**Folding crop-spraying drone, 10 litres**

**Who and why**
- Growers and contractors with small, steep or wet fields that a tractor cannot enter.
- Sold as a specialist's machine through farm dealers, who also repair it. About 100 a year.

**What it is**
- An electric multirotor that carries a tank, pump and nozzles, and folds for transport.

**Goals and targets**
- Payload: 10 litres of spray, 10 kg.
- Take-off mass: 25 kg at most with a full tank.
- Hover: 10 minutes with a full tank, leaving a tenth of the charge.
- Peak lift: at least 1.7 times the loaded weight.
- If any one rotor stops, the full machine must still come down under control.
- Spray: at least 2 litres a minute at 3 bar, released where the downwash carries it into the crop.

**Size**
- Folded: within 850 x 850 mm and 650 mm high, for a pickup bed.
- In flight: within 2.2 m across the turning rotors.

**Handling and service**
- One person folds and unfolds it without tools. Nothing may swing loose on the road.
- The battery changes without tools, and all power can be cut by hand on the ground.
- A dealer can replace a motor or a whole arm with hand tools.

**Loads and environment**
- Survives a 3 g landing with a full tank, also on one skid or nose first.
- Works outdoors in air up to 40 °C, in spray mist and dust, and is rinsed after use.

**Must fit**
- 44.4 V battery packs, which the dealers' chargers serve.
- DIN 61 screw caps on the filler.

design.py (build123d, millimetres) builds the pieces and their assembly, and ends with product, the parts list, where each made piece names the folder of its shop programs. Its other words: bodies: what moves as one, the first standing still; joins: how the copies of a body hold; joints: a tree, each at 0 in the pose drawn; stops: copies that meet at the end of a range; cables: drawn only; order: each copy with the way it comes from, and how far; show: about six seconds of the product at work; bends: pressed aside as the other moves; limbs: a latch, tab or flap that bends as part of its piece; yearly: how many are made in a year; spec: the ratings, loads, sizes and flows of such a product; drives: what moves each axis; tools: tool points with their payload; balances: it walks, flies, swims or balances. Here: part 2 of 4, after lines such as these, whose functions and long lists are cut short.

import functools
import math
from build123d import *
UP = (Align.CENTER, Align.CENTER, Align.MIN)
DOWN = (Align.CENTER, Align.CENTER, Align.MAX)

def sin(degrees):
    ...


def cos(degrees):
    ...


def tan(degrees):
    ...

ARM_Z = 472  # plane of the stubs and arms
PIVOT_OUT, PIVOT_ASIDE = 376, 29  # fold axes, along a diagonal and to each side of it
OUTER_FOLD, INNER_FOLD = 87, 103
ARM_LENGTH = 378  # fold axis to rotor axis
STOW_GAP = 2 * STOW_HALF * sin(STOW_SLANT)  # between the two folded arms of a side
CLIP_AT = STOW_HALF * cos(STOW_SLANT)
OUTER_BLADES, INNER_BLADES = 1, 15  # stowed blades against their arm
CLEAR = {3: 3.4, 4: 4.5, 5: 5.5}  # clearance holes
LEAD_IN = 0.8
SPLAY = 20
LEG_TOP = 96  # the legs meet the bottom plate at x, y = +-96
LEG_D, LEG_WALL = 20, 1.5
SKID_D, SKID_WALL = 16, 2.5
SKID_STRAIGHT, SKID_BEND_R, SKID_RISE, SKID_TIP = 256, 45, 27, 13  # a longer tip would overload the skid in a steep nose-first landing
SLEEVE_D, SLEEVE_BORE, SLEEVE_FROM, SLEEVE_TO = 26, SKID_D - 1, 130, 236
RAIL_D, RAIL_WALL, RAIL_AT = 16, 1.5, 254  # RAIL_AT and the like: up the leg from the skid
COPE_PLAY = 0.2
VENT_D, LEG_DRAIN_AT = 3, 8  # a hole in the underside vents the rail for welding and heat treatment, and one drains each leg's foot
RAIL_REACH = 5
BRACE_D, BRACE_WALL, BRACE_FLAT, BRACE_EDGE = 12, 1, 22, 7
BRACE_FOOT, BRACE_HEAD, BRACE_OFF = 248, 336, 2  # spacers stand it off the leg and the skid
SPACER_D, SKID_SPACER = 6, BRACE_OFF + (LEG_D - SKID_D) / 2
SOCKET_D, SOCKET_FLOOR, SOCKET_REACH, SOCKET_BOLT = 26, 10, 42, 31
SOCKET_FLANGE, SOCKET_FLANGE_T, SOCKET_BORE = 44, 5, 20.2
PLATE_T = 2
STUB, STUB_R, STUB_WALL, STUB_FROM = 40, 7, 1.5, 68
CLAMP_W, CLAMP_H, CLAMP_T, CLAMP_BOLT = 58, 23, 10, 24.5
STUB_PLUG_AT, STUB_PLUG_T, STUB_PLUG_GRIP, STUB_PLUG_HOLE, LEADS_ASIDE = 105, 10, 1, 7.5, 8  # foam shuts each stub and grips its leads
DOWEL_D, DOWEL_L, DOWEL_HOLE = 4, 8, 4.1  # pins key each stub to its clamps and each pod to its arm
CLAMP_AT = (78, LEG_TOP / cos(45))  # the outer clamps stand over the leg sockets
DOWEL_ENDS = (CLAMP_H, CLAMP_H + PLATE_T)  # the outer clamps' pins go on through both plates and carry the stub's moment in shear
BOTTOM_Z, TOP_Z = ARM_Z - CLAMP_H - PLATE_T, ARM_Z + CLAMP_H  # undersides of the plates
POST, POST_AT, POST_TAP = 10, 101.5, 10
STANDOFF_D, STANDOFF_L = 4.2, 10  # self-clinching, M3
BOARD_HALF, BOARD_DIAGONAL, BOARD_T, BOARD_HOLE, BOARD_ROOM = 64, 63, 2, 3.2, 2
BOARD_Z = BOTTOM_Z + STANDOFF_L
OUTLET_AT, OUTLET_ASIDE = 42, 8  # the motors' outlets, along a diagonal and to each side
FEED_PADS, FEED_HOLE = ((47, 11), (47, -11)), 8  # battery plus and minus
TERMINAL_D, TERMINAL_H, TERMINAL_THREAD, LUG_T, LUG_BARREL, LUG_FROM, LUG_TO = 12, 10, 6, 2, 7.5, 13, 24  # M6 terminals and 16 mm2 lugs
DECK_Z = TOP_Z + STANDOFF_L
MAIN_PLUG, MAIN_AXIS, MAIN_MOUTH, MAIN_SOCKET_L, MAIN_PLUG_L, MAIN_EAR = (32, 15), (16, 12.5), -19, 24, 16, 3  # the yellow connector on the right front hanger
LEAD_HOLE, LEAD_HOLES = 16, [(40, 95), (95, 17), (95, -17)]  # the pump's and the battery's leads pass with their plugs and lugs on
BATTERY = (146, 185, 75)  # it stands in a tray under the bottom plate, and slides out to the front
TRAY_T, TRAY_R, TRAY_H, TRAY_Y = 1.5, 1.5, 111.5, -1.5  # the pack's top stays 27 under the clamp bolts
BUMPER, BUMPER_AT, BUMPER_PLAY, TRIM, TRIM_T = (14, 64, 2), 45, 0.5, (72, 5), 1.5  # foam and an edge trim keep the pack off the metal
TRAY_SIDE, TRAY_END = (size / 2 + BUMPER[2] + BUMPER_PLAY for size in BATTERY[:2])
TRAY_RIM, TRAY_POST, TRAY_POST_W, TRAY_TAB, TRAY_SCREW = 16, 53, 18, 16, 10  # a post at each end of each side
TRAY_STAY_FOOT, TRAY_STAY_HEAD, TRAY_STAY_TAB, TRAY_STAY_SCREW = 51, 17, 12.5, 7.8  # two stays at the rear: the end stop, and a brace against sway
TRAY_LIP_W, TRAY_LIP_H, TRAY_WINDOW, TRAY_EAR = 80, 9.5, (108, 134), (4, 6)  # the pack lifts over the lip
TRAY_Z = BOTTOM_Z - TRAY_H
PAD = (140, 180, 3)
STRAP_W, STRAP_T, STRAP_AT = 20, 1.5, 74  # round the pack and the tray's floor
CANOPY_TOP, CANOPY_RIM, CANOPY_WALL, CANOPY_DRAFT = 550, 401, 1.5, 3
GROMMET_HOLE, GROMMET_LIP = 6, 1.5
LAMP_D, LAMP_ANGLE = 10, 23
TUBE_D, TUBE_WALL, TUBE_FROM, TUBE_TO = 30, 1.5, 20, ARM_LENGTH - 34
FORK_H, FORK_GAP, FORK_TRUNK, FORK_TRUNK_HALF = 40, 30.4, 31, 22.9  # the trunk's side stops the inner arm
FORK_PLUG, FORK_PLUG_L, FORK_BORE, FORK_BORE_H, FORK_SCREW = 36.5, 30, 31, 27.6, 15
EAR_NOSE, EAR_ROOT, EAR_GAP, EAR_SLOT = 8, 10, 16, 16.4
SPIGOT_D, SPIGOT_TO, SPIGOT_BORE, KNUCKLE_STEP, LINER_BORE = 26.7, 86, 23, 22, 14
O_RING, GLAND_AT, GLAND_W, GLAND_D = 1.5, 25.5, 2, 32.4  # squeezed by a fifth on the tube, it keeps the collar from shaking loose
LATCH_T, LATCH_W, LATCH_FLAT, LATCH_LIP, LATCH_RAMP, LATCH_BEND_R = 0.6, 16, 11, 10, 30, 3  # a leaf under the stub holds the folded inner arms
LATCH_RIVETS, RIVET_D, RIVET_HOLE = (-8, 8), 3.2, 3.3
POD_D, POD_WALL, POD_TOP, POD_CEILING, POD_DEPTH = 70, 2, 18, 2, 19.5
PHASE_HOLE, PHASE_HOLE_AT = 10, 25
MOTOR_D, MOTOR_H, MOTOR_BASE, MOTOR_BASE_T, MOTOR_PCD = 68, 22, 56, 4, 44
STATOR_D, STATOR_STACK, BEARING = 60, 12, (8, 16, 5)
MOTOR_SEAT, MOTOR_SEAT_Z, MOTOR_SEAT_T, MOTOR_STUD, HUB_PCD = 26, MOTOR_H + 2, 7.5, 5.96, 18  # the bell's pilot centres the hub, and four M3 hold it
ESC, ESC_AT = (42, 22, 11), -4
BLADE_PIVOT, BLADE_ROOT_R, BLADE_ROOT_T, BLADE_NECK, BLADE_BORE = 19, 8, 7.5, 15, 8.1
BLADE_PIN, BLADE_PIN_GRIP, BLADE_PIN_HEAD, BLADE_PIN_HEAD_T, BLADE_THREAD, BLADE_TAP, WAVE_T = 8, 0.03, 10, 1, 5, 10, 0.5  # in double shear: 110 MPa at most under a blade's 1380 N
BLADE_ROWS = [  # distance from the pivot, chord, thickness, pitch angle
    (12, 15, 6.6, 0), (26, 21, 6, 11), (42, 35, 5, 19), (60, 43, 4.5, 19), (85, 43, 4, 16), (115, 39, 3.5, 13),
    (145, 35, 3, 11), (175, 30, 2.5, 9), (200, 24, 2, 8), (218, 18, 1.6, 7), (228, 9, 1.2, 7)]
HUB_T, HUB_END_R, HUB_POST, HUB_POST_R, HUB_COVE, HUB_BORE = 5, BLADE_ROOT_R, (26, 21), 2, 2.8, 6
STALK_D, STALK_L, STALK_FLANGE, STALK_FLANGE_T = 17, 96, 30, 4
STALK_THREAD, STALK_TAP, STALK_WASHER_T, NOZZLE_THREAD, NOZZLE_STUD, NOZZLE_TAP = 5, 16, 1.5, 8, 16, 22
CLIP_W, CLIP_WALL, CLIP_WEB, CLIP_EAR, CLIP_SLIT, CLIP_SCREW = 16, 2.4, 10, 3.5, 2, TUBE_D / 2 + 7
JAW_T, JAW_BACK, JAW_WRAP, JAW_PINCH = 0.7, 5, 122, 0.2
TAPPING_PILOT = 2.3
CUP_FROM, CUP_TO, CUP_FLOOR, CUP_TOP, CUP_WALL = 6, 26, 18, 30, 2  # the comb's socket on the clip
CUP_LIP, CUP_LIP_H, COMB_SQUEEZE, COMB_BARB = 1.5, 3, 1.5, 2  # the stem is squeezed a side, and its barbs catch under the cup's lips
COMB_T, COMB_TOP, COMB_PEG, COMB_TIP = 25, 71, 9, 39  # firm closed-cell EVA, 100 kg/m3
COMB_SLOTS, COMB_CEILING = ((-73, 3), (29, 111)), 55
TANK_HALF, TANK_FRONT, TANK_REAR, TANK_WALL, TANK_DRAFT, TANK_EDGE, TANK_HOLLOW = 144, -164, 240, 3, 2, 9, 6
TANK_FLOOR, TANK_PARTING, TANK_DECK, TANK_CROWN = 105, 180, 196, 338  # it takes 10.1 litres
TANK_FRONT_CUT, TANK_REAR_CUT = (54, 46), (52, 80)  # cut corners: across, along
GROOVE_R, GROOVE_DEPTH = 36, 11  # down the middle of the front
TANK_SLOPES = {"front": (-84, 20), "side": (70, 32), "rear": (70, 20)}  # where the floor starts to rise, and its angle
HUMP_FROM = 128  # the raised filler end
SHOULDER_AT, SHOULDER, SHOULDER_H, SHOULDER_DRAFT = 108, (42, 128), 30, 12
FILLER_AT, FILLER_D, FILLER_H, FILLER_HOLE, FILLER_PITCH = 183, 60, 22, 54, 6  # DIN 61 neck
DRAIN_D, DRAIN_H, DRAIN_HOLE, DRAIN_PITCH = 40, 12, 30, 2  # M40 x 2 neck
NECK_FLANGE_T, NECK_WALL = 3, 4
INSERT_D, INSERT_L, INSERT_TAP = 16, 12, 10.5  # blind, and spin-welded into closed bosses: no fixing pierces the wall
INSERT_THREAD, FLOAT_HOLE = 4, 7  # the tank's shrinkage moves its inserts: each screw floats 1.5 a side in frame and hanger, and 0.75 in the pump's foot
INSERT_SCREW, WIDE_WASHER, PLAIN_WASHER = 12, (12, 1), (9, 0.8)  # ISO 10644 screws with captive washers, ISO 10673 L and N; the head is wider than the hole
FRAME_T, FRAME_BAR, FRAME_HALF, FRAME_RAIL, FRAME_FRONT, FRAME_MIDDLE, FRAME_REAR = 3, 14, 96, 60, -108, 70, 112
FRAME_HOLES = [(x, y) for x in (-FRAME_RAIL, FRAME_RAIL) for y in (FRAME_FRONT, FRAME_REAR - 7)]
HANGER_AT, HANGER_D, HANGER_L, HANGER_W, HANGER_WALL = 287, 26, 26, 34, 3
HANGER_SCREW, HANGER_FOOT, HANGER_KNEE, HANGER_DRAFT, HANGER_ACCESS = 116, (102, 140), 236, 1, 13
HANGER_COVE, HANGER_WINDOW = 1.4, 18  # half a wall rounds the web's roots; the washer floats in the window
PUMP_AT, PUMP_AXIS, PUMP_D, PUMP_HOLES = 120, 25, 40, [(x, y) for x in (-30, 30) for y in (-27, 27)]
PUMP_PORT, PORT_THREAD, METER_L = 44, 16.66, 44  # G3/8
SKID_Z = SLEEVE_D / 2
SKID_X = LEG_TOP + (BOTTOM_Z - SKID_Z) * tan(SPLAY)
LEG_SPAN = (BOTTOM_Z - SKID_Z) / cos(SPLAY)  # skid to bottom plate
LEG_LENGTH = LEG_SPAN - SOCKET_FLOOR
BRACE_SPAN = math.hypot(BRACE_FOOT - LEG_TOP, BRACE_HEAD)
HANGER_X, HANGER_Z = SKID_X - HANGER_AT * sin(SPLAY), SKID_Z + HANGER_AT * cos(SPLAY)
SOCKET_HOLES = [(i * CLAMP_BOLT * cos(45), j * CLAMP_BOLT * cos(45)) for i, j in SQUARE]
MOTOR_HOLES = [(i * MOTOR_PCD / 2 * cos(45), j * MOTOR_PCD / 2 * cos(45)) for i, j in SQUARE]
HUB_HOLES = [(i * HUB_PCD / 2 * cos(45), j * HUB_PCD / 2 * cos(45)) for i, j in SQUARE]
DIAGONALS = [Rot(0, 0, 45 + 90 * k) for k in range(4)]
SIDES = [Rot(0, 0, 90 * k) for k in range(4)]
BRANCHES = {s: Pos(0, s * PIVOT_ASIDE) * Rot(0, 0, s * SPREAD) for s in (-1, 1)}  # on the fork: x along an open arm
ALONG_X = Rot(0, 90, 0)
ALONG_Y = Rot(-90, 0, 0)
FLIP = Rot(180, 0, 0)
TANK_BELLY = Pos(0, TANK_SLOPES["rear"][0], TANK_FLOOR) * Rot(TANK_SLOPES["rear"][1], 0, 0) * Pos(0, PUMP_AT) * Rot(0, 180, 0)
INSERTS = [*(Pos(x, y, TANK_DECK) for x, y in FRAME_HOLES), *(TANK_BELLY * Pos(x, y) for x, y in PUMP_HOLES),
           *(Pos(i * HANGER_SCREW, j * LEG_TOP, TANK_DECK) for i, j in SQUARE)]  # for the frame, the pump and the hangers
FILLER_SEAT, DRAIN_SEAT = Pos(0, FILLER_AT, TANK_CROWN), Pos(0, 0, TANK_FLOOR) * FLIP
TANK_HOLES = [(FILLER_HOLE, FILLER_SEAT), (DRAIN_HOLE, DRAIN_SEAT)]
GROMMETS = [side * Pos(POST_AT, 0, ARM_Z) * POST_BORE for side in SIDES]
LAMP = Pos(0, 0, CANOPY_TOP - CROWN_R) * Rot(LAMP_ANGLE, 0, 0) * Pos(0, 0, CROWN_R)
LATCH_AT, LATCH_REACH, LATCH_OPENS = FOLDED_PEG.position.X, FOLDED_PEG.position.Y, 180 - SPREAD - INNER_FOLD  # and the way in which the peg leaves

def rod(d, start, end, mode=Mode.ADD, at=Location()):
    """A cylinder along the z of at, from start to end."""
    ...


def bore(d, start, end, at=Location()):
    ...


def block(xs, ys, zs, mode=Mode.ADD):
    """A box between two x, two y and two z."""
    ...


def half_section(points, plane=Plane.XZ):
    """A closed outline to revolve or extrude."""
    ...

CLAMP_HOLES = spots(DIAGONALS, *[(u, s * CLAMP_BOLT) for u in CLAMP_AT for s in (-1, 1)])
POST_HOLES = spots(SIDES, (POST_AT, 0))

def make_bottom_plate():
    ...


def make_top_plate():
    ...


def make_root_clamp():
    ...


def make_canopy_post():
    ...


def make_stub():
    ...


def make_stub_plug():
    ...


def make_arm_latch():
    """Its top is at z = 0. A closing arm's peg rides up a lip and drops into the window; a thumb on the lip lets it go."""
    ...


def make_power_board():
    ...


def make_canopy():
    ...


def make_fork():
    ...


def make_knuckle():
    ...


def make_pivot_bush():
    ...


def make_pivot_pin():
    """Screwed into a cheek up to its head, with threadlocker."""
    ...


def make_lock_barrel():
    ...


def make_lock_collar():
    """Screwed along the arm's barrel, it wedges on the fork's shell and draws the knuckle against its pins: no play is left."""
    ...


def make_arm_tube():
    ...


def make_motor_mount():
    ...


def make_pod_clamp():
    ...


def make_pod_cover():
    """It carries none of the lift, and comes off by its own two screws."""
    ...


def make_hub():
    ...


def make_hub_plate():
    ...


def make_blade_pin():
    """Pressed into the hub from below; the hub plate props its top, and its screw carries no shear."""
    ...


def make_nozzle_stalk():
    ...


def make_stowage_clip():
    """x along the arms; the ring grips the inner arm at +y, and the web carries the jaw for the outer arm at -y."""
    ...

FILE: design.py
def make_blade_comb():
    """x across the arms, y up from their axes; its stem plugs into the clip, and each slot takes a pair of blades."""
    (left, stem_left), (stem_right, right) = COMB_SLOTS
    neck, barb = COMB_SQUEEZE - COMB_BARB, CUP_TOP - CUP_LIP_H
    stem = [(neck, CUP_TOP + 1), (neck, barb), (COMB_SQUEEZE, barb), (COMB_SQUEEZE, CUP_FLOOR + 4), (-CUP_LIP - 0.5, CUP_FLOOR)]  # beyond the cup's wall, height
    with BuildPart() as comb:
        with BuildSketch() as outline:
            Polygon((left - COMB_PEG, COMB_TOP), (left - COMB_PEG, COMB_TIP), (left, COMB_TIP), (left, COMB_CEILING), (stem_left, COMB_CEILING),
                    (stem_left, COMB_TIP), *[(CUP_FROM - x, y) for x, y in stem], *[(CUP_TO + x, y) for x, y in reversed(stem)], (stem_right, COMB_TIP),
                    (stem_right, COMB_CEILING), (right, COMB_CEILING), (right, COMB_TIP), (right + COMB_PEG, COMB_TIP), (right + COMB_PEG, COMB_TOP), align=None)
            fillet(outline.vertices().group_by(Axis.Y)[-1], 12)
            fillet(outline.vertices().filter_by(lambda v: abs(v.Y - COMB_TIP) < 0.01), 4)
        extrude(amount=COMB_T)
    return comb.part


# ================================================================ landing gear
SOCKET_AXIS = Rot(0, 180 - SPLAY, 0)  # z down the leg, which leans out toward +x


@functools.cache
def socket_body():
    with BuildPart() as body:
        rod(SOCKET_D, -10, SOCKET_REACH, at=SOCKET_AXIS)
        block((-SOCKET_FLANGE, SOCKET_FLANGE), (-SOCKET_FLANGE, SOCKET_FLANGE), (0, SOCKET_FLANGE), Mode.SUBTRACT)
        with BuildSketch():
            RectangleRounded(SOCKET_FLANGE, SOCKET_FLANGE, 5)
        extrude(amount=-SOCKET_FLANGE_T)
        fillet(body.edges().filter_by(GeomType.ELLIPSE), 3)
    return body.part


def make_leg_socket():
    with BuildPart() as socket:
        add(socket_body())
        bore(SOCKET_BORE, SOCKET_FLOOR, SOCKET_REACH, SOCKET_AXIS)
        with Locations(SOCKET_AXIS * Pos(0, 0, SOCKET_REACH)):
            Cone(SOCKET_BORE / 2, SOCKET_BORE / 2 + LEAD_IN, LEAD_IN, align=DOWN, mode=Mode.SUBTRACT)
        bore(CLEAR[4], -SOCKET_D, SOCKET_D, SOCKET_AXIS * Pos(0, 0, SOCKET_BOLT) * ALONG_Y)
        for x, y in SOCKET_HOLES:
            bore(3, -SOCKET_FLANGE_T, 0, Pos(x, y))
    return socket.part


def make_leg():
    """z up the leg from the skid's axis, y along the skid."""
    with BuildPart() as leg:
        rod(LEG_D, 0, LEG_LENGTH)
        bore(LEG_D - 2 * LEG_WALL, 0, LEG_LENGTH)
        bore(SKID_D + COPE_PLAY, -LEG_D, LEG_D, ALONG_Y)
        bore(CLEAR[4], -LEG_D, LEG_D, Pos(0, 0, LEG_SPAN - SOCKET_BOLT) * ALONG_Y)
        bore(CLEAR[4], -LEG_D, LEG_D, Pos(0, 0, HANGER_AT) * ALONG_Y)
        bore(CLEAR[3], -LEG_D, LEG_D, Pos(0, 0, BRACE_HEAD) * ALONG_X)
        bore(VENT_D, -LEG_D, 0, Pos(0, 0, LEG_DRAIN_AT) * ALONG_X)
    return leg.part


def make_rail():
    with BuildPart() as rail:
        rod(RAIL_D, RAIL_REACH - LEG_TOP, LEG_TOP - RAIL_REACH, at=ALONG_X)
        bore(RAIL_D - 2 * RAIL_WALL, -LEG_TOP, LEG_TOP, ALONG_X)
        for s in (-1, 1):
            bore(LEG_D, -RAIL_D, RAIL_D, Pos(s * LEG_TOP, 0))
        bore(VENT_D, -RAIL_D, 0)
    return rail.part


SKID_END = Pos(0, SKID_STRAIGHT, SKID_BEND_R) * Rot(SKID_RISE, 0, 0) * Pos(0, SKID_TIP, -SKID_BEND_R) * ALONG_Y  # z out of the tube


def make_skid():
    with BuildPart() as skid:
        with BuildLine(Plane.YZ) as path:
            Line((-SKID_STRAIGHT, 0), (SKID_STRAIGHT, 0))
            for s in (-1, 1):
                bend = CenterArc((s * SKID_STRAIGHT, SKID_BEND_R), SKID_BEND_R, -90, s * SKID_RISE)
                end = (s * (SKID_STRAIGHT + SKID_BEND_R * sin(SKID_RISE)), SKID_BEND_R * (1 - cos(SKID_RISE)))
                Line(end, (end[0] + s * SKID_TIP * cos(SKID_RISE), end[1] + SKID_TIP * sin(SKID_RISE)))
        with BuildSketch(Plane(SKID_END)):
            Circle(SKID_D / 2)
            Circle(SKID_D / 2 - SKID_WALL, mode=Mode.SUBTRACT)
        sweep(path=path.wire())
        for s in (-1, 1):  # the brace's bolt; both ends are drilled, so one frame serves both sides
            bore(CLEAR[3], -SKID_D, SKID_D, Pos(0, s * BRACE_FOOT) * Rot(0, 90 - SPLAY, 0))
    return skid.part


BRACE_L = BRACE_SPAN + 2 * BRACE_EDGE


def make_brace():
    """A tube along z with both ends pressed flat."""
    wide, taper = math.pi * (BRACE_D - BRACE_WALL) / 2 + BRACE_WALL, 1.2 * BRACE_D
    with BuildPart() as brace:
        rod(BRACE_D, BRACE_FLAT + taper, BRACE_L - BRACE_FLAT - taper)
        bore(BRACE_D - 2 * BRACE_WALL, 0, BRACE_L)
        for end in (Location(), Pos(0, 0, BRACE_L) * Rot(180, 0, 0)):
            with BuildPart(mode=Mode.PRIVATE) as flat:
                with BuildSketch():
                    SlotOverall(wide, 2 * BRACE_WALL, rotation=90)
                extrude(amount=BRACE_FLAT)
                for inset, mode in ((0, Mode.ADD), (BRACE_WALL - 0.01, Mode.SUBTRACT)):
                    with BuildSketch(Plane.XY.offset(BRACE_FLAT)):
                        SlotOverall(wide - 2 * inset, 2 * (BRACE_WALL - inset), rotation=90)
                    with BuildSketch(Plane.XY.offset(BRACE_FLAT + taper)):
                        SlotOverall(BRACE_D - 2 * inset + 0.02, BRACE_D - 2 * inset, rotation=90)
                    loft(ruled=True, mode=mode)
                bore(CLEAR[3], -BRACE_D, BRACE_D, Pos(0, 0, BRACE_EDGE) * ALONG_X)
            add(end * flat.part)
    return brace.part


def make_foot_sleeve():
    with BuildPart() as sleeve:
        rod(SLEEVE_D, 0, SLEEVE_TO - SLEEVE_FROM)
        bore(SLEEVE_BORE, 0, SLEEVE_TO - SLEEVE_FROM)
    return sleeve.part


# ================================================================ tank
@functools.cache
def tank_body(inset):
    """The tank as a solid, or the room inside it."""
    half = [(TANK_HALF - TANK_FRONT_CUT[0], TANK_FRONT), (TANK_HALF, TANK_FRONT + TANK_FRONT_CUT[1]),
            (TANK_HALF, TANK_REAR - TANK_REAR_CUT[1]), (TANK_HALF - TANK_REAR_CUT[0], TANK_REAR)]
    floor, deck, crown = TANK_FLOOR + inset, TANK_DECK - inset, TANK_CROWN - inset
    with BuildPart() as body:
        with BuildSketch(Plane.XY.offset(TANK_PARTING)) as plan:
            Polygon(*half, *[(-x, y) for x, y in reversed(half)], align=None)
            if inset:
                offset(amount=-inset, kind=Kind.INTERSECTION)
        outline = Plane.XY.offset(TANK_PARTING) * plan.sketch_local
        extrude(outline, amount=crown - TANK_PARTING, taper=TANK_DRAFT)
        extrude(outline, amount=floor - TANK_PARTING, taper=TANK_DRAFT)
        (front, a), (side, b), (rear, c) = TANK_SLOPES.values()
        for origin, normal in (((0, front), (0, sin(a), cos(a))), ((0, rear), (0, -sin(c), cos(c))), ((side, 0), (-sin(b), 0, cos(b))), ((-side, 0), (sin(b), 0, cos(b)))):
            split(bisect_by=Plane((*origin, TANK_FLOOR), z_dir=normal).offset(inset), keep=Keep.TOP)
        step = [(TANK_FRONT - 9, deck), (HUMP_FROM + inset, deck), (HUMP_FROM + inset + (crown - deck) * tan(TANK_DRAFT), crown), (TANK_FRONT - 9, crown)]
        extrude(half_section(step, Plane.YZ), amount=TANK_HALF + 9, both=True, mode=Mode.SUBTRACT)
        fillet(body.edges().filter_by(Axis.X).sort_by_distance((0, HUMP_FROM, deck))[0], TANK_HOLLOW + inset)
        fillet(body.edges().filter_by(lambda e: is_sharp(body.part, e)), TANK_EDGE - inset)
        bore(2 * (GROOVE_R + inset), TANK_FLOOR - 1, TANK_CROWN, Pos(0, TANK_FRONT + GROOVE_DEPTH - GROOVE_R))
        fillet(body.edges().filter_by(lambda e: is_sharp(body.part, e)), TANK_HOLLOW - inset)
        for s in (-1, 1):
            with BuildPart(mode=Mode.PRIVATE) as shoulder:
                with BuildSketch(Plane.XY.offset(deck)):
                    with Locations((s * SHOULDER_AT, 0)):
                        Rectangle(*[size - 1.6 * inset for size in SHOULDER])
                extrude(amount=SHOULDER_H, taper=SHOULDER_DRAFT)
                fillet(shoulder.edges().filter_by(lambda e: e.center().Z > deck + 1), TANK_EDGE - inset)
            add(shoulder.part)
        if inset:  # the wall runs round the roots of the shoulders
            roots = [w for f in body.faces().filter_by(Plane.XY) for w in f.inner_wires()]
            fillet([e for w in roots for e in w.edges()], inset)
    return body.part


def is_sharp(part, edge):
    a, b = (f.normal_at(edge @ 0.5) for f in part.faces() if edge in f.edges())
    return a.get_angle(b) > 5


def insert_boss():
    """The wall runs round an insert."""
    with BuildPart() as boss:
        rod(INSERT_D + 2 * TANK_WALL, -INSERT_L - TANK_WALL, -TANK_WALL / 2)
        fillet(boss.edges().sort_by(Axis.Z)[0], TANK_WALL)
    return boss.part


def tank_shell():
    with BuildPart() as shell:
        add(tank_body(0))
        add(tank_body(TANK_WALL), mode=Mode.SUBTRACT)
        with Locations(*INSERTS):
            add(insert_boss())
            Cylinder(INSERT_D / 2, INSERT_L, align=DOWN, mode=Mode.SUBTRACT)
    return shell.part


def make_tank():
    with BuildPart() as tank:
        add(tank_shell())
        for d, place in TANK_HOLES:
            bore(d, -2 * TANK_WALL, 1, place)
    return tank.part


def make_tank_frame():
    with BuildPart() as frame:
        with BuildSketch() as bars:
            with Locations((0, FRAME_FRONT)):
                Rectangle(2 * FRAME_HALF, FRAME_BAR)
            with Locations((0, FRAME_MIDDLE)):
                Rectangle(2 * FRAME_RAIL, FRAME_BAR)
            with Locations(*[(s * FRAME_RAIL, FRAME_FRONT) for s in (-1, 1)]):
                Rectangle(FRAME_BAR, FRAME_REAR - FRAME_FRONT, align=(Align.CENTER, Align.MIN))
            fillet(bars.vertices(), 4)
            with Locations(*FRAME_HOLES):
                Circle(FLOAT_HOLE / 2, mode=Mode.SUBTRACT)
        extrude(amount=FRAME_T)
    return frame.part


HANGER_AXIS = Pos(HANGER_X, 0, HANGER_Z) * Rot(0, -SPLAY, 0)
TEE_SCREW = (HANGER_FOOT[1] - 5, HANGER_KNEE + 14)  # x, z of the lower of two bosses
BOSSES = (0, 2 * MAIN_AXIS[1])
HANGER_BORE = (LEG_D + 0.3, LEG_D + 0.8)  # drafted: at its top and its bottom


@functools.cache
def hanger_body():
    """A collar on the leg and a foot on the tank's deck: a rim round a web."""
    toe, heel = HANGER_FOOT
    low, high = ((HANGER_AXIS * Pos(-8, 0, s * (HANGER_L / 2 - 3))).position for s in (-1, 1))
    outline = [(toe, TANK_DECK), (heel, TANK_DECK), (heel, HANGER_KNEE), (low.X, low.Z), (high.X, high.Z), (high.X - 12, high.Z - 5), (toe + 20, HANGER_KNEE + 8), (toe, HANGER_KNEE - 4)]
    with BuildPart() as hanger:
        with BuildSketch(Plane.XZ) as side:
            Polygon(*outline, align=None)
            fillet(side.vertices(), HANGER_WALL + 1.5)
        extrude(amount=HANGER_W / 2, both=True, taper=HANGER_DRAFT)
        pocket = offset(side.sketch_local, -HANGER_WALL, mode=Mode.PRIVATE)
        for s in (-1, 1):
            extrude(Plane.XZ.offset(s * HANGER_WALL / 2) * pocket, amount=s * HANGER_W / 2, taper=-HANGER_DRAFT, mode=Mode.SUBTRACT)
            with Locations(*[Pos(TEE_SCREW[0], 0, TEE_SCREW[1] + up) * Rot(s * 90, 0, 0) for up in BOSSES]):
                Cone(3.3, 3, HANGER_W / 2, align=UP)
                with Locations((0, 0, 1)):
                    Cone(TAPPING_PILOT / 2 - 0.15, TAPPING_PILOT / 2 + 0.05, HANGER_W / 2 - 1, align=UP, mode=Mode.SUBTRACT)
        rod(HANGER_D, -HANGER_L / 2, HANGER_L / 2, at=HANGER_AXIS)
        web = hanger.faces().filter_by(Plane.XZ).filter_by(lambda f: abs(abs(f.center().Y) - HANGER_WALL / 2) < 0.01)
        fillet(web.edges(), HANGER_COVE)
        with BuildSketch(Plane.XZ):  # the screw's window
            with Locations((HANGER_SCREW, TANK_DECK + HANGER_WALL)):
                RectangleRounded(HANGER_WINDOW, HANGER_KNEE - TANK_DECK - 12, HANGER_COVE, align=(Align.CENTER, Align.MIN))
        extrude(amount=HANGER_WALL + HANGER_COVE, both=True, mode=Mode.SUBTRACT)
        with Locations(HANGER_AXIS):
            Cone(HANGER_BORE[1] / 2, HANGER_BORE[0] / 2, HANGER_L, mode=Mode.SUBTRACT)
        with Locations(HANGER_AXIS * Pos(0, 0, -HANGER_L / 2)):
            Box(HANGER_BORE[1], HANGER_BORE[1], HANGER_L, align=DOWN, mode=Mode.SUBTRACT)
        bore(CLEAR[4], -HANGER_W, HANGER_W, HANGER_AXIS * ALONG_Y)
    return hanger.part


def make_tank_hanger():
    with BuildPart() as hanger:
        add(hanger_body())
        bore(FLOAT_HOLE, TANK_DECK, HANGER_KNEE, Pos(HANGER_SCREW, 0))
        bore(HANGER_ACCESS, HANGER_KNEE - 15, HANGER_KNEE + 20, Pos(HANGER_SCREW, 0))
    return hanger.part


# ================================================================ bought parts
HEADS = {"ISO4762": {3: (5.5, 3), 4: (7, 4), 5: (8.5, 5)}, "ISO7380": {3: (5.7, 1.65), 4: (7.6, 2.2), 5: (9.5, 2.75), 6: (10.5, 3.3)}, "ISO7045": {4: (8, 3.1)}, "TAPPING": {2.9: (5.6, 2.2)}}
SCREWS = {  # those in tapped metal are set with medium threadlocker; the others have nylon-insert nuts, or grip in plastic
    "Clamp bolt": ("ISO4762", 3, 55), "Plate screw": ("ISO7380", 3, 8), "Socket screw": ("ISO7380", 3, 6), "Standoff screw": ("ISO7380", 3, 6),
    "Main socket screw": ("TAPPING", 2.9, 13), "Fork screw": ("ISO7380", 4, 6), "Cross bolt": ("ISO7380", 4, 40), "Motor screw": ("ISO7380", 4, 6),
    "Pod screw": ("ISO4762", 3, 14), "Hub screw": ("ISO4762", 3, 22), "Clip screw": ("ISO4762", 3, 14), "Stalk screw": ("ISO7380", 5, 16),
    "Canopy screw": ("ISO7380", 4, 12), "Leg bolt": ("ISO7380", 4, 35), "Brace bolt": ("ISO7380", 3, 30),
    "Tee screw": ("TAPPING", 2.9, 13), "Jaw screw": ("TAPPING", 2.9, 9.5), "Skid bolt": ("ISO7380", 3, 30), "Terminal screw": ("ISO7380", TERMINAL_THREAD, 10),
    "Blade screw": ("ISO7380", BLADE_THREAD, 8), "Cover screw": ("ISO7380", 3, 8), "Tray screw": ("ISO7380", 3, 6)}
WASHER_T = 0.8


def make_screw(standard, d, length):
    across, high = HEADS[standard][d]
    with BuildPart() as screw:
        crown = [(across / 2, 0.9 * high), (0.45 * across, high)] if standard == "ISO4762" else [(across / 2, 0.15 * high), (0.45 * across, 0.4 * high), (0.26 * across, high)]
        revolve(half_section([(0, -length), (0.38 * d, -length), (d / 2, 0.12 * d - length), (d / 2, 0), (across / 2, 0), *crown, (0, high)]), Axis.Z)
        with BuildSketch(Plane.XY.offset(high)):
            RegularPolygon((0.4 if standard == "ISO4762" else 0.31) * d, 6, major_radius=False)
        extrude(amount=-0.55 * high, mode=Mode.SUBTRACT)
    return screw.part


def make_washer_screw(across, thick):
    """A pan-head screw for the tank's inserts; its captive washer bears on the work at z = 0."""
    with BuildPart() as screw:
        with Locations((0, 0, thick)):
            add(make_screw("ISO7045", INSERT_THREAD, INSERT_SCREW))
        rod(across, 0, thick)
    return screw.part


def make_lock_nut(d):
    flats, hexagon, high = {3: (5.5, 2.4, 4), 4: (7, 3.2, 5)}[d]
    with BuildPart() as nut:
        with BuildSketch():
            RegularPolygon(flats / 2, 6, major_radius=False)
        extrude(amount=hexagon)
        rod(0.92 * flats, hexagon, high)
        bore(d, 0, high)
    return nut.part


def make_ring(inside, outside, high):
    """A washer, spacer or bearing."""
    with BuildPart() as ring:
        rod(outside, 0, high)
        bore(inside, 0, high)
    return ring.part


def make_dowel():
    with BuildPart() as dowel:
        rod(DOWEL_D, 0, DOWEL_L)
        chamfer(dowel.edges().filter_by(GeomType.CIRCLE), 0.3)
    return dowel.part


def make_o_ring():
    with BuildPart() as ring:
        Torus((TUBE_D + O_RING) / 2, O_RING / 2)
    return ring.part


def make_power_terminal():
    with BuildPart() as terminal:
        rod(TERMINAL_D, 0, TERMINAL_H)
        rod(FEED_HOLE - 0.1, -BOARD_T, 0)
        bore(TERMINAL_THREAD, 0, TERMINAL_H)
    return terminal.part


LUG_AXIS = Pos(0, 0, LUG_BARREL / 2) * ALONG_X


def make_cable_lug():
    """Its barrel points along x."""
    with BuildPart() as lug:
        rod(TERMINAL_D, 0, LUG_T)
        block((0, LUG_FROM - 0.5), (0.5 - TERMINAL_D / 2, TERMINAL_D / 2 - 0.5), (0, LUG_T))
        rod(LUG_BARREL - 0.1, LUG_FROM - 2, LUG_TO, at=LUG_AXIS)
        bore(5.5, LUG_FROM, LUG_TO, LUG_AXIS)
        bore(6.4, 0, LUG_T)
    return lug.part


def make_terminal_boot():
    """Its sleeve grips the lug's barrel, and its hood covers screw and terminal."""
    wall, skirt = 1.2, 2 - TERMINAL_H
    with BuildPart() as boot:
        for grow, mode in ((wall, Mode.ADD), (0, Mode.SUBTRACT)):
            half, top = TERMINAL_D / 2 + 0.3 + grow, LUG_BARREL + 0.2 + grow
            rod(2 * half, skirt, top, mode)
            block((0, LUG_FROM + grow), (-half, half), (-wall, top), mode)
            rod(LUG_BARREL - 0.4 + 2 * grow, LUG_FROM, LUG_TO, mode, LUG_AXIS)
    return boot.part


def make_clip_jaw():
    """A sprung tool clip round the x axis, open to -y."""
    r, back = TUBE_D / 2 - JAW_PINCH, TUBE_D / 2 + JAW_BACK
    with BuildPart() as jaw:
        with BuildSketch(Plane.YZ):
            for grow, mode in ((JAW_T, Mode.ADD), (0, Mode.SUBTRACT)):
                Circle(r + grow, mode=mode)
                Rectangle(back - JAW_T + grow, CLIP_WEB - 2 * (JAW_T - grow), align=(Align.MIN, Align.CENTER), mode=mode)
            Polygon((0, 0), *[(3 * r * cos(JAW_WRAP), s * 3 * r * sin(JAW_WRAP)) for s in (1, -1)], align=None, mode=Mode.SUBTRACT)
            for s in (-1, 1):  # lips that lead the tube in
                with Locations(Pos((r + JAW_T / 2) * cos(JAW_WRAP), s * (r + JAW_T / 2) * sin(JAW_WRAP)) * Rot(0, 0, s * 150) * Pos(3.5, 0)):
                    SlotCenterToCenter(7, JAW_T + 0.02)
        extrude(amount=CLIP_W / 2, both=True)
        bore(3.2, r, back, ALONG_Y)
    return jaw.part


def make_grommet(hole, inside, panel, lip=GROMMET_LIP, flange=GROMMET_LIP):
    """The panel's face is at z = 0."""
    with BuildPart() as grommet:
        rod(hole + 2 * lip, -panel - flange, -panel)
        rod(hole + 2 * lip, 0, flange)
        rod(hole, -panel, 0)
        bore(inside, -panel - flange, flange)
    return grommet.part


def make_status_lamp():
    with BuildPart() as lamp:
        rod(LAMP_D + 4, 0, 2.5)
        fillet(lamp.edges().sort_by(Axis.Z)[-1], 2)
        rod(LAMP_D, -9, 0)
        with Locations((0, 0, -CANOPY_WALL - 0.1)):
            Cone(LAMP_D / 2, LAMP_D / 2 + 0.6, 2, align=DOWN)  # its lip snaps behind the wall
    return lamp.part


def make_tank_insert():
    """A polyethylene plug round a brass thread, flush with the tank's face at z = 0."""
    with BuildPart() as insert:
        rod(INSERT_D, -INSERT_L, 0)
        chamfer(insert.edges().sort_by(Axis.Z)[0], LEAD_IN)
        bore(INSERT_THREAD, -INSERT_TAP, 0)
    return insert.part


def make_blind_rivet(grip):
    """As set; the head is above z = 0."""
    with BuildPart() as rivet:
        r = RIVET_D / 2
        revolve(half_section([(0, 1.3), (0.6 * r, 1.3), (2.1 * r, 0.45), (2.1 * r, 0), (r, 0), (r, -grip), (1.45 * r, -grip), (1.45 * r, -grip - r), (r, -grip - RIVET_D), (0, -grip - RIVET_D)]), Axis.Z)
    return rivet.part


def make_clinch_nut():
    with BuildPart() as nut:
        rod(6.3, 0, 1.5)
        rod(STANDOFF_D, -0.9, 0)
        bore(3, -0.9, 1.5)
    return nut.part


def make_skid_plug():
    with BuildPart() as plug:
        rod(SKID_D + 2, 0, 5)
        fillet(plug.edges().sort_by(Axis.Z)[-1], 3)
        rod(SKID_D - 2 * SKID_WALL + 0.4, -11, 0)
        chamfer(plug.edges().sort_by(Axis.Z)[0], 0.8)
        bore(SKID_D / 2, -11, 0)
    return plug.part


SEAT_UNDER = MOTOR_SEAT_Z - MOTOR_SEAT_T  # the bell's boss, which the hub's screws go into
BEARING_Z = (0.5, SEAT_UNDER - 0.5 - BEARING[2])

def make_motor_base():
    with BuildPart() as base:
        with BuildSketch():
            Circle(MOTOR_BASE / 2)
            with PolarLocations(MOTOR_BASE / 2 - 2, 4):
                Circle(11, mode=Mode.SUBTRACT)  # open between the four arms
        extrude(amount=MOTOR_BASE_T)
        rod(BEARING[1] + 5, 0, BEARING_Z[1] + BEARING[2])  # bearing tube
        bore(BEARING[1] - 3, 0, MOTOR_H)
        bore(BEARING[1], 0, BEARING_Z[0] + BEARING[2])
        bore(BEARING[1], BEARING_Z[1], MOTOR_H)
        for x, y in MOTOR_HOLES:
            bore(4, 0, MOTOR_BASE_T, Pos(x, y))
    return base.part


def make_motor_windings():
    with BuildPart() as stator:
        with BuildSketch(Plane.XY.offset(MOTOR_BASE_T + 1.5)):
            Circle(STATOR_D / 2)
            Circle(BEARING[1] / 2 + 2.5, mode=Mode.SUBTRACT)
            with PolarLocations(STATOR_D / 2 - 4, 24, 7.5):
                Rectangle(14, 1.5, mode=Mode.SUBTRACT)  # between 24 coils
        extrude(amount=STATOR_STACK)
        bore(MOTOR_SEAT + 2, SEAT_UNDER - 0.5, MOTOR_H)
    return stator.part


def make_motor_bell():
    with BuildPart() as bell:
        skirt, r = MOTOR_BASE_T + 0.5, MOTOR_D / 2
        revolve(half_section([(0, 1), (BEARING[0] / 2 - 0.02, 1), (BEARING[0] / 2 - 0.02, MOTOR_H - 3.5), (STATOR_D / 2 + 0.3, MOTOR_H - 3.5), (STATOR_D / 2 + 0.3, skirt), (r, skirt),
                              (r, MOTOR_H - 3), (r - 1.5, MOTOR_H - 1.5), (0, MOTOR_H - 1.5)]), Axis.Z)
        rod(MOTOR_SEAT, SEAT_UNDER, MOTOR_SEAT_Z)
        rod(MOTOR_STUD, MOTOR_SEAT_Z, MOTOR_SEAT_Z + 4)
        with BuildSketch(Plane.XY.offset(MOTOR_H - 3.5)):
            with PolarLocations(22.5, 6):
                RectangleRounded(12, 14, 3)  # air windows between six spokes
        extrude(amount=3, mode=Mode.SUBTRACT)
        for x, y in HUB_HOLES:
            bore(3, SEAT_UNDER, MOTOR_SEAT_Z, Pos(x, y))
    return bell.part


@functools.cache
def make_blade():
    """Turns anticlockwise seen from above: it lies along x and its leading edge is at +y."""
    with BuildPart() as blade:
        for k, (x, chord, thick, pitch) in enumerate(BLADE_ROWS):
            foil = min(k / 2, 1)  # from an oval at the root to a cambered section
            with BuildSketch(Plane.YZ.offset(x)):
                with BuildLine():
                    points = [(chord / 2 * cos(t), thick / 2 * sin(t) * (1 + 0.45 * foil * cos(t)) + foil * 0.03 * chord * (sin(t) ** 2 - 0.5)) for t in range(0, 360, 30)]
                    pitched = [Vector(y * cos(pitch) - z * sin(pitch), BLADE_ROOT_T / 2 + y * sin(pitch) + z * cos(pitch)) for y, z in points]
                    add(Edge.make_spline(pitched, periodic=True, parameters=list(range(len(points) + 1))))  # like knots in every section keep the skin fair
                make_face()
        loft()
        rod(2 * BLADE_ROOT_R, 0, BLADE_ROOT_T)
        block((0, BLADE_NECK), (-BLADE_ROOT_R, BLADE_ROOT_R), (0, BLADE_ROOT_T))
        bore(BLADE_BORE, 0, BLADE_ROOT_T)
    return blade.part


def make_clockwise_blade():
    with BuildPart() as blade:
        add(mirror(make_blade(), about=Plane.XZ, mode=Mode.PRIVATE))
    return blade.part


def make_case(length, width, high, corner):
    """A potted or boxed unit, standing on z = 0."""
    with BuildPart() as case:
        with BuildSketch():
            RectangleRounded(length, width, corner)
        extrude(amount=high)
        chamfer(case.edges().group_by(Axis.Z)[-1], min(corner / 2, 1.5))
    return case.part


CONTROLLER, PORT_PITCH, PORT_L, PORT_Z = (72, 50, 16), 9, 4, 8


def make_flight_controller():
    """Seven keyed signal plugs on each long side, and the power plug at its end."""
    length, width, _ = CONTROLLER
    with BuildPart() as controller:
        add(make_case(*CONTROLLER, 4))
        with Locations((0, 0, PORT_Z)):
            with GridLocations(PORT_PITCH, width, 7, 2):
                Box(7, 2 * PORT_L, 4.5)
            with Locations((length / 2, 0)):
                Box(2 * PORT_L, 10, 4.5)
    return controller.part


OUTLET, SIGNAL_PORT = (22, 10.2, 5.4), (8, 7, 4.5)  # an XT30 pair and a signal pair, plugged together
ESC_MOUTH, ESC_POWER_AT, ESC_SIGNAL_AT, BULLET_D, BULLET_FROM, BULLET_TO, BULLET_PITCH = -17, -4, 6.5, 4.5, 7, 18, 5


def make_speed_controller():
    """It hangs from z = 0. Its sockets lie under it, where a finger reaches them once the cover is off."""
    with BuildPart() as controller:
        add(FLIP * make_case(*ESC, 3))
        for size, y in ((OUTLET, ESC_POWER_AT), (SIGNAL_PORT, ESC_SIGNAL_AT)):
            with Locations((ESC_MOUTH, y, -ESC[2])):
                Box(*size, align=(Align.MIN, Align.CENTER, Align.MAX))
        for k in (-1, 0, 1):
            rod(BULLET_D, BULLET_FROM, BULLET_TO, at=Pos(0, k * BULLET_PITCH, -ESC[2] - 2) * ALONG_X)
    return controller.part


NOZZLE_L, NOZZLE_INLET = 42, (-22, 0, -10)


def make_nozzle():
    with BuildPart() as nozzle:
        revolve(half_section([(0, NOZZLE_STUD), (NOZZLE_THREAD / 2, NOZZLE_STUD), (NOZZLE_THREAD / 2, 0), (10, 0), (10, -26), (13, -26), (13, -37), (6, -37), (5, -NOZZLE_L), (0, -NOZZLE_L)]), Axis.Z)
        sideways = Pos(0, 0, NOZZLE_INLET[2]) * ALONG_X
        rod(14, NOZZLE_INLET[0], 0, at=sideways)  # push-in port
        rod(16, 0, 14, at=sideways)
        rod(19, 14, 22, at=sideways)  # cap of the anti-drip valve
        bore(8, NOZZLE_INLET[0], NOZZLE_INLET[0] + 10, sideways)
        bore(4, NOZZLE_INLET[0], 2, sideways)
        bore(3, -NOZZLE_L, NOZZLE_INLET[2])
    return nozzle.part


def make_lip_trim():
    """It sits over the tray's lip, whose top edge is at z = 0."""
    with BuildPart() as trim:
        with BuildSketch(Plane.YZ):
            with Locations((0, TRIM_T)):
                RectangleRounded(TRAY_T + 2 * TRIM_T, TRIM[1] + TRIM_T, 1, align=(Align.CENTER, Align.MAX))
            Rectangle(TRAY_T - 0.2, TRIM[1], align=(Align.CENTER, Align.MAX), mode=Mode.SUBTRACT)
        extrude(amount=TRIM[0] / 2, both=True)
    return trim.part


def make_battery_strap():
    high = BATTERY[2] + PAD[2] + TRAY_T
    with BuildPart() as strap:
        with BuildSketch(Plane.XZ):
            with Locations((0, high / 2)):
                RectangleRounded(BATTERY[0] + 2 * STRAP_T, high + 2 * STRAP_T, STRAP_T + 0.2)
                RectangleRounded(BATTERY[0], high, 0.2, mode=Mode.SUBTRACT)
        extrude(amount=STRAP_W / 2, both=True)
    return strap.part


def make_main_socket():
    """Its flange lies on the hanger at y = 0, and its mouth faces -x."""
    with BuildPart() as socket:
        with BuildSketch(Plane.YZ.offset(MAIN_MOUTH)):
            with Locations(MAIN_AXIS):
                RectangleRounded(*MAIN_PLUG, 2)
        extrude(amount=MAIN_SOCKET_L)
        with BuildSketch(Plane.YZ.offset(MAIN_MOUTH)):
            with Locations(MAIN_AXIS):
                RectangleRounded(MAIN_PLUG[0] - 3, MAIN_PLUG[1] - 3, 1)
        extrude(amount=MAIN_SOCKET_L / 2, mode=Mode.SUBTRACT)
        block((-5, 5), (0, MAIN_EAR), (-5, MAIN_AXIS[1] - 5))
        block((-5, 5), (0, MAIN_EAR), (MAIN_AXIS[1] + 5, BOSSES[1] + 5))
        for up in BOSSES:
            bore(3.2, 0, MAIN_EAR, Pos(0, 0, up) * ALONG_Y)
    return socket.part


def make_main_plug():
    with BuildPart() as plug:
        for less, corner, length in ((3, 1, MAIN_SOCKET_L / 2), (0, 2, -MAIN_PLUG_L)):
            with BuildSketch(Plane.YZ.offset(MAIN_MOUTH)):
                with Locations(MAIN_AXIS):
                    RectangleRounded(MAIN_PLUG[0] - less, MAIN_PLUG[1] - less, corner)
            extrude(amount=length)
    return plug.part


def make_neck(d, high, hole):
    """A threaded neck whose flange is spin-welded to the tank's wall at z = 0."""
    with BuildPart() as neck:
        rod(d, 0, high)
        rod(d + 10, 0, NECK_FLANGE_T)
        rod(hole - 0.2, -TANK_WALL, 0)
        bore(hole - 2 * NECK_WALL, -TANK_WALL, high)
    return neck.part


SIEVE_D, SIEVE_L, SIEVE_RIM, SIEVE_RIM_T = 45, 70, 49.6, 1.5


def make_filler_neck():
    with BuildPart() as neck:
        add(make_neck(FILLER_D, FILLER_H, FILLER_HOLE))
        bore(SIEVE_RIM + 0.4, FILLER_H - SIEVE_RIM_T, FILLER_H)
    return neck.part


def make_filler_sieve():
    """A basket that hangs in the neck; z = 0 is the top of its rim."""
    with BuildPart() as sieve:
        rod(SIEVE_RIM, -SIEVE_RIM_T, 0)
        rod(SIEVE_D, -SIEVE_L, 0)
        bore(SIEVE_D - 2, 1 - SIEVE_L, 0)
        for side in SIDES[:2]:  # mesh spans these windows
            with Locations(side * Pos(0, 0, 4 - SIEVE_L)):
                Box(2 * SIEVE_D, SIEVE_D / 2, SIEVE_L / 2, align=UP, mode=Mode.SUBTRACT)
    return sieve.part


def make_cap(neck, depth):
    """A ribbed screw cap with its seal; z = 0 lies on the neck's end."""
    with BuildPart() as cap:
        rod(neck + 7, -depth, 4)
        chamfer(cap.edges().sort_by(Axis.Z)[-1], 1.5)
        with BuildSketch(Plane.XY.offset(-depth)):
            with PolarLocations(neck / 2 + 3.5, 12, 15):
                Rectangle(3, 4)
        extrude(amount=depth)
        bore(neck, -depth, 0)
    return cap.part


def make_filler_cap():
    with BuildPart() as cap:
        add(make_cap(FILLER_D, FILLER_H - 6))
        rod(14, 4, 9)  # breather valve
        bore(2, 0, 9)
    return cap.part


DRAIN_SPOUT, DRAIN_PORT, DRAIN_SWIVEL = Pos(0, 0, 6.2) * Rot(90, 0, 0), 54, -30  # the spout is turned toward the meter before the nut is tightened
COCK, COCK_D, COCK_BEAD, COCK_HALF = DRAIN_SPOUT * Pos(0, 0, 34.5) * ALONG_X, 13, 14.5, 8


def make_outlet_cap():
    with BuildPart() as cap:
        add(make_cap(DRAIN_D, DRAIN_H - 4))
        rod(DRAIN_HOLE - 2 * NECK_WALL - 2, -12, 12.5)  # strainer and sump
        rod(12, 0, DRAIN_PORT, at=DRAIN_SPOUT)
        rod(17, DRAIN_PORT - 10, DRAIN_PORT, at=DRAIN_SPOUT)  # push-in port
        rod(COCK_D + 4, -COCK_HALF, COCK_HALF, at=COCK)
        bore(DRAIN_HOLE - 2 * NECK_WALL - 6, -12, 10.5)
        bore(8, 0, DRAIN_PORT, DRAIN_SPOUT)
        bore(12, DRAIN_PORT - 8, DRAIN_PORT, DRAIN_SPOUT)
        bore(COCK_D, 2 - COCK_HALF, COCK_HALF, COCK)
        bore(COCK_BEAD + 0.1, COCK_HALF - 3, COCK_HALF - 1.5, COCK)
    return cap.part


def make_outlet_cock():
    """The plug with its handle, open."""
    with BuildPart() as cock:
        rod(COCK_D - 0.06, 2.03 - COCK_HALF, COCK_HALF + 1)
        rod(COCK_BEAD, COCK_HALF - 2.95, COCK_HALF - 1.55)  # keeps it in its body
        with BuildSketch(Plane.XY.offset(COCK_HALF + 1)):
            SlotOverall(18, 4)
        extrude(amount=7)
        bore(8, -COCK_D, COCK_D, ALONG_X)
    return cock.part


PUMP_SHAFT = Pos(0, 0, PUMP_AXIS) * ALONG_X
PUMP_PORTS = Pos(PUMP_PORT, 0, PUMP_AXIS) * ALONG_Y
PUMP_HALF, PUMP_FOOT_T = 22, 4


def make_pump():
    with BuildPart() as pump:
        with BuildSketch():
            RectangleRounded(74, 68, 6)
            with Locations(*PUMP_HOLES):
                Circle(CLEAR[5] / 2, mode=Mode.SUBTRACT)
        extrude(amount=PUMP_FOOT_T)
        block((-20, 14), (-10, 10), (PUMP_FOOT_T, 10))
        rod(PUMP_D, -52, 14, at=PUMP_SHAFT)
        with BuildSketch(Plane.YZ.offset(14)):
            with Locations((0, PUMP_AXIS)):
                RectangleRounded(2 * PUMP_HALF, 2 * PUMP_AXIS - 8, 7)
        extrude(amount=46)
        bore(27, -44, 6, PUMP_SHAFT)  # the armature's room
        bore(5.05, -52, 16, PUMP_SHAFT)
        bore(22, 16, 28, PUMP_SHAFT)  # the eccentric's room
        bore(8, -PUMP_HALF, PUMP_HALF, PUMP_PORTS)
        bore(PORT_THREAD, -PUMP_HALF, 10 - PUMP_HALF, PUMP_PORTS)
        bore(PORT_THREAD, PUMP_HALF - 10, PUMP_HALF, PUMP_PORTS)
    return pump.part


def make_pump_shaft():
    with BuildPart() as shaft:
        rod(5, -51, 27)
        rod(26, -42, 4)
        rod(10, -43.9, 5.9)  # thrust collars
        rod(16, 18, 26, at=Pos(1.5, 0))
    return shaft.part


def make_flow_meter():
    with BuildPart() as meter:
        rod(PORT_THREAD, -9, 0)
        rod(20, 0, METER_L)
        rod(30, -9, 11, at=Pos(0, 0, METER_L / 2 - 3) * ALONG_X)
        bore(8, -9, METER_L)
        bore(12, METER_L - 12, METER_L)
    return meter.part


def make_pump_tee():
    with BuildPart() as tee:
        rod(PORT_THREAD, -9, 0)
        with BuildSketch():
            RegularPolygon(9.5, 6, major_radius=False)
        extrude(amount=6)
        rod(13, 6, 18)
        across = Pos(0, 0, 18) * ALONG_X
        rod(15, -22, 22, at=across)
        bore(8, -22, 22, across)
        bore(7, -9, 18)
    return tee.part


TEE_D, TEE_ASIDE, TEE_HALF = 13, 7, 20


def make_hose_tee():
    """A Y: one port down, two up, and an eye between these."""
    with BuildPart() as tee:
        rod(TEE_D, -TEE_HALF - 8, -8)
        block((-TEE_ASIDE, TEE_ASIDE), (-TEE_D / 2, -0.5), (-14, 5))
        for s in (-1, 1):
            rod(TEE_D, -14, TEE_HALF - 8, at=Pos(s * (TEE_ASIDE + 3), 0))
        rod(TEE_D - 2, -TEE_ASIDE - 3, TEE_ASIDE + 3, at=Pos(0, 0, -10) * ALONG_X)
        for s in (-1, 1):
            bore(8, -12, TEE_HALF, Pos(s * (TEE_ASIDE + 3), 0))
        bore(8, -TEE_HALF - 8, -10)
        bore(5, -TEE_ASIDE - 3, TEE_ASIDE + 3, Pos(0, 0, -10) * ALONG_X)
        bore(3.2, -TEE_D, TEE_D, ALONG_Y)
    return tee.part


HOSE_D = 8
HOSE_PAD = (12, 8, 5)  # between each stub and its hose, to keep this off the arm latch


def make_hose_tie(size, corner=None, pad=0):
    """A cable tie round a round or square tube along x and the hose under it, with or without a pad between."""
    with BuildPart() as tie:
        with BuildSketch(Plane.YZ):
            for grow, mode in ((1, Mode.ADD), (0, Mode.SUBTRACT)):
                if corner:
                    RectangleRounded(size + 2 * grow, size + 2 * grow, corner + grow, mode=mode)
                else:
                    Circle(size / 2 + grow, mode=mode)
                with Locations((0, -size / 2 - HOSE_D / 2 - pad / 2 + 2)):
                    SlotOverall(HOSE_D + 4.6 + pad + 2 * grow, HOSE_D + 0.6 + 2 * grow, rotation=90, mode=mode)
        extrude(amount=1.8, both=True)
    return tie.part


# ================================================================ where everything sits
CORNERS = [Pos(0, 0, ARM_Z) * turn for turn in DIAGONALS]
FORKS = [corner * Pos(PIVOT_OUT, 0) for corner in CORNERS]


class Arm:
    """One of the eight arms: on corner k, to its side s. Two opposite corners carry the outer arms."""

    def __init__(self, k, s):
        self.k, self.s, self.n = k, s, 2 * k + (s + 3) // 2
        self.outer = k % 2 == 0
        self.fold = OUTER_FOLD if self.outer else INNER_FOLD
        self.mate = (self.n + s - 1) % 8 + 1  # the arm that lies beside it
        self.sprays = (s < 0) == self.outer  # the two left and the two right arms
        self.hinge = FORKS[k] * BRANCHES[s]
        self.root = self.hinge * Rot(0, 0, s * self.fold)
        self.pod = self.root * Pos(ARM_LENGTH, 0)
        self.motor = self.pod * Pos(0, 0, POD_TOP)
        self.bell = self.motor * Rot(0, 0, 180 + s * (OUTER_BLADES if self.outer else -INNER_BLADES))
        self.hub = self.bell * Pos(0, 0, MOTOR_SEAT_Z)
        self.blades = [self.hub * Pos(0, side * BLADE_PIVOT, HUB_T) for side in (1, -1)]
        self.clip = self.root * Pos(CLIP_AT, -s * STOW_GAP / 2) * Rot(0, 0, 90 - s * 90)


ARMS = [Arm(k, s) for k in range(4) for s in (-1, 1)]
INNER = [a for a in ARMS if not a.outer]
OUTER = [a for a in ARMS if a.outer]
SPRAYING = [a for a in ARMS if a.sprays]
GEAR = [Rot(0, 0, turn) * Pos(SKID_X, 0, SKID_Z) for turn in (0, 180)]  # right, left
LEANS = [side * Rot(0, -SPLAY, 0) for side in GEAR]
LEGS = [lean * Pos(0, y) for lean in LEANS for y in (-LEG_TOP, LEG_TOP)]
LEG_ROWS = [Rot(0, 0, turn) * Pos(0, y) for turn in (0, 180) for y in (-LEG_TOP, LEG_TOP)]
REAR = (1, -1)  # which way the rear lies on each side frame
BRACES = [lean * Pos(LEG_D / 2 + BRACE_OFF + BRACE_WALL, s * BRACE_FOOT) * Rot(s * math.degrees(math.atan2(BRACE_FOOT - LEG_TOP, BRACE_HEAD)), 0, 0) for lean, s in zip(LEANS, REAR)]
BRACE_BOLTS = [brace * Pos(BRACE_WALL, 0, z) * ALONG_X for brace in BRACES for z in (0, BRACE_SPAN)]
LEG_BOLTS = [leg * Pos(0, 0, z) * ALONG_Y for z in (HANGER_AT, LEG_SPAN - SOCKET_BOLT) for leg in LEGS]
TEES = [Pos(s * TEE_SCREW[0], LEG_TOP + HANGER_W / 2 + TEE_D / 2, TEE_SCREW[1]) for s in (1, -1)]
MAIN = Pos(TEE_SCREW[0], HANGER_W / 2 - LEG_TOP, TEE_SCREW[1])
BOARD_TOP = BOARD_Z + BOARD_T
OUTLETS = [DIAGONALS[a.k] * Pos(OUTLET_AT, a.s * OUTLET_ASIDE, BOARD_TOP) for a in ARMS]  # x away from the pins
MODULE_PLUG, SIGNAL_PLUG, PUMP_PLUG = (7.9, 8.5, 16.5), (7.4, 5.8, 9.8), (9.7, 7.4, 17)
TRAY = Pos(0, TRAY_Y, TRAY_Z)
BATTERY_SEAT = TRAY * Pos(0, 0, TRAY_T + PAD[2])
STAY_LEAN = math.degrees(math.atan2(TRAY_STAY_FOOT - TRAY_STAY_HEAD, TRAY_H - 2 * TRAY_LIP_H))
BUMPERS = [*(TRAY * side * Pos(s * TRAY_POST, TRAY_SIDE, BUMPER_AT) * Rot(90, 0, 0) for side in SIDES[1::2] for s in (-1, 1)),
           *(TRAY * Pos(s * (TRAY_STAY_FOOT - (BUMPER_AT - TRAY_LIP_H) * tan(STAY_LEAN)), TRAY_END, BUMPER_AT) * Rot(90, 0, s * STAY_LEAN) for s in (-1, 1))]
LATCHES = [corner * Pos(LATCH_AT, 0, -STUB / 2) for corner in CORNERS[::2]]  # under the outer arms' stubs
PLATE_TOP, DECK_TOP = TOP_Z + PLATE_T, DECK_Z + PLATE_T
GNSS, RECEIVER, MODULE = (30, 44, 11), (44, 26, 10), (26, 44, 12)
GNSS_AT, RECEIVER_AT, MODULE_AT = (-82, 0), (0, -81), (81, 0)  # the compass lies far from the battery's leads
TERMINALS = [Pos(*p, BOARD_TOP) for p in FEED_PADS]
FRAME_SEATS, PUMP_SEATS, HANGER_SEATS = ([place * Pos(0, 0, t) for place in INSERTS[4 * k:4 * k + 4]] for k, t in enumerate((FRAME_T, PUMP_FOOT_T, HANGER_WALL)))  # under the washers
DRAIN = DRAIN_SEAT * Pos(0, 0, DRAIN_H) * Rot(0, 0, DRAIN_SWIVEL)
METER = TANK_BELLY * PUMP_PORTS * Pos(0, 0, -PUMP_HALF) * FLIP
PUMP_TEE = TANK_BELLY * PUMP_PORTS * Pos(0, 0, PUMP_HALF)
NOZZLES = [a.pod * Pos(0, 0, -POD_DEPTH - STALK_L) for a in SPRAYING]
ARM_TIES, STUB_TIE = (130, 290), 300
LEG_TIE = LEGS[1] * Plane((0, 0, 372), x_dir=(0, 0, 1), z_dir=(0, -1, 0)).location  # holds the pump's leads behind the right rear leg

if __name__ == "__main__":
    screw = {name: make_screw(*size) for name, size in SCREWS.items()}
    nut3, nut4, standoff, washer = make_lock_nut(3), make_lock_nut(4), make_ring(3, STANDOFF_D, STANDOFF_L), make_ring(4.3, 9, WASHER_T)
    o_ring, terminal, lug, stalk_washer, skid_spacer = make_o_ring(), make_power_terminal(), make_cable_lug(), make_ring(5.3, STALK_FLANGE, STALK_WASHER_T), make_ring(3.2, SPACER_D, SKID_SPACER)
    clamp, post, stub, fork, socket = make_root_clamp(), make_canopy_post(), make_stub(), make_fork(), make_leg_socket()
    leg, rail, skid, brace, sleeve, hanger = make_leg(), make_rail(), make_skid(), make_brace(), make_foot_sleeve(), make_tank_hanger()
    knuckle, bush, pin, collar, tube = make_knuckle(), make_pivot_bush(), make_pivot_pin(), make_lock_collar(), make_arm_tube()
    mount, cover, hub, hub_plate, stalk = make_motor_mount(), make_pod_cover(), make_hub(), make_hub_plate(), make_nozzle_stalk()
    barrel, pod_clamp, blade_pin, stub_plug, latch = make_lock_barrel(), make_pod_clamp(), make_blade_pin(), make_stub_plug(), make_arm_latch()
    clip, jaw, comb, nozzle, grommet = make_stowage_clip(), make_clip_jaw(), make_blade_comb(), make_nozzle(), make_grommet(GROMMET_HOLE, 4, CANOPY_WALL)
    tank_insert, clinch_nut, rivet, boot = make_tank_insert(), make_clinch_nut(), make_blind_rivet(LATCH_T + STUB_WALL), make_terminal_boot()
    dowel, lead_grommet, liner = make_dowel(), make_grommet(PHASE_HOLE, 7.5, POD_CEILING), make_ring(LINER_BORE, EAR_GAP + 0.3, KNUCKLE_STEP - EAR_ROOT)
    base, windings, bell, bearing = make_motor_base(), make_motor_windings(), make_motor_bell(), make_ring(*BEARING)
    blade, clockwise_blade, blade_washer = make_blade(), make_clockwise_blade(), make_ring(BLADE_PIN + 0.4, 14, WAVE_T)
    plate_grommet, skid_plug, brace_spacer = make_grommet(LEAD_HOLE, 12, PLATE_T, 2.5, 2), make_skid_plug(), make_ring(3.2, SPACER_D, BRACE_OFF)
    esc, outlet, strap, tee = make_speed_controller(), make_case(*OUTLET, 1), make_battery_strap(), make_hose_tee()
    arm_tie, stub_tie, bumper, hose_pad = make_hose_tie(TUBE_D), make_hose_tie(STUB, STUB_R, HOSE_PAD[2]), make_case(*BUMPER, 1), make_case(*HOSE_PAD, 1)
    tank_screw, pump_screw = make_washer_screw(*WIDE_WASHER), make_washer_screw(*PLAIN_WASHER)
    assembly = Compound(children=[
        Pos(0, 0, BOTTOM_Z) * make_bottom_plate(),  # Bottom plate-1
        Pos(0, 0, TOP_Z) * make_top_plate(),  # Top plate-1
        *[c * turn * Pos(u - CLAMP_T / 2, 0) * Plane.YZ.location * clamp for turn in (FLIP, Location()) for c in CORNERS for u in CLAMP_AT],  # Root clamp
        *[c * turn * Pos(u, 0, end - DOWEL_L) * dowel for turn in (FLIP, Location()) for c in CORNERS for u, end in zip(CLAMP_AT, DOWEL_ENDS)],  # Stub dowel
        *[Pos(x, y, PLATE_TOP) * screw["Clamp bolt"] for x, y in CLAMP_HOLES],  # Clamp bolt
        *[c * Pos(CLAMP_AT[0], s * CLAMP_BOLT, -CLAMP_H - PLATE_T) * FLIP * nut3 for c in CORNERS for s in (-1, 1)],  # Clamp nut
        *[side * Pos(POST_AT, 0, ARM_Z) * post for side in SIDES],  # Canopy post
        *[Pos(x, y, z) * turn * screw["Plate screw"] for z, turn in ((BOTTOM_Z, FLIP), (PLATE_TOP, Location())) for x, y in POST_HOLES],  # Plate screw
        *[c * stub for c in CORNERS],  # Stub
        *[c * Pos(STUB_PLUG_AT, 0) * Plane.YZ.location * stub_plug for c in CORNERS],  # Stub plug
        *[place * latch for place in LATCHES],  # Arm latch
        *[place * Pos(0, v, -LATCH_T) * FLIP * rivet for place in LATCHES for v in LATCH_RIVETS],  # Latch rivet
        *[place * fork for place in FORKS],  # Fork
        *[place * turn * Pos(-FORK_TRUNK - FORK_SCREW, 0, STUB / 2) * screw["Fork screw"] for place in FORKS for turn in (Location(), FLIP)],  # Fork screw
        Location() * make_canopy(),  # Canopy-1
        *[place * grommet for place in GROMMETS],  # Grommet
        *[place * Pos(0, 0, GROMMET_LIP - 0.3) * screw["Canopy screw"] for place in GROMMETS],  # Canopy screw
        LAMP * make_status_lamp(),  # Status lamp-1
        Pos(0, 0, BOARD_Z) * make_power_board(),  # Power board-1
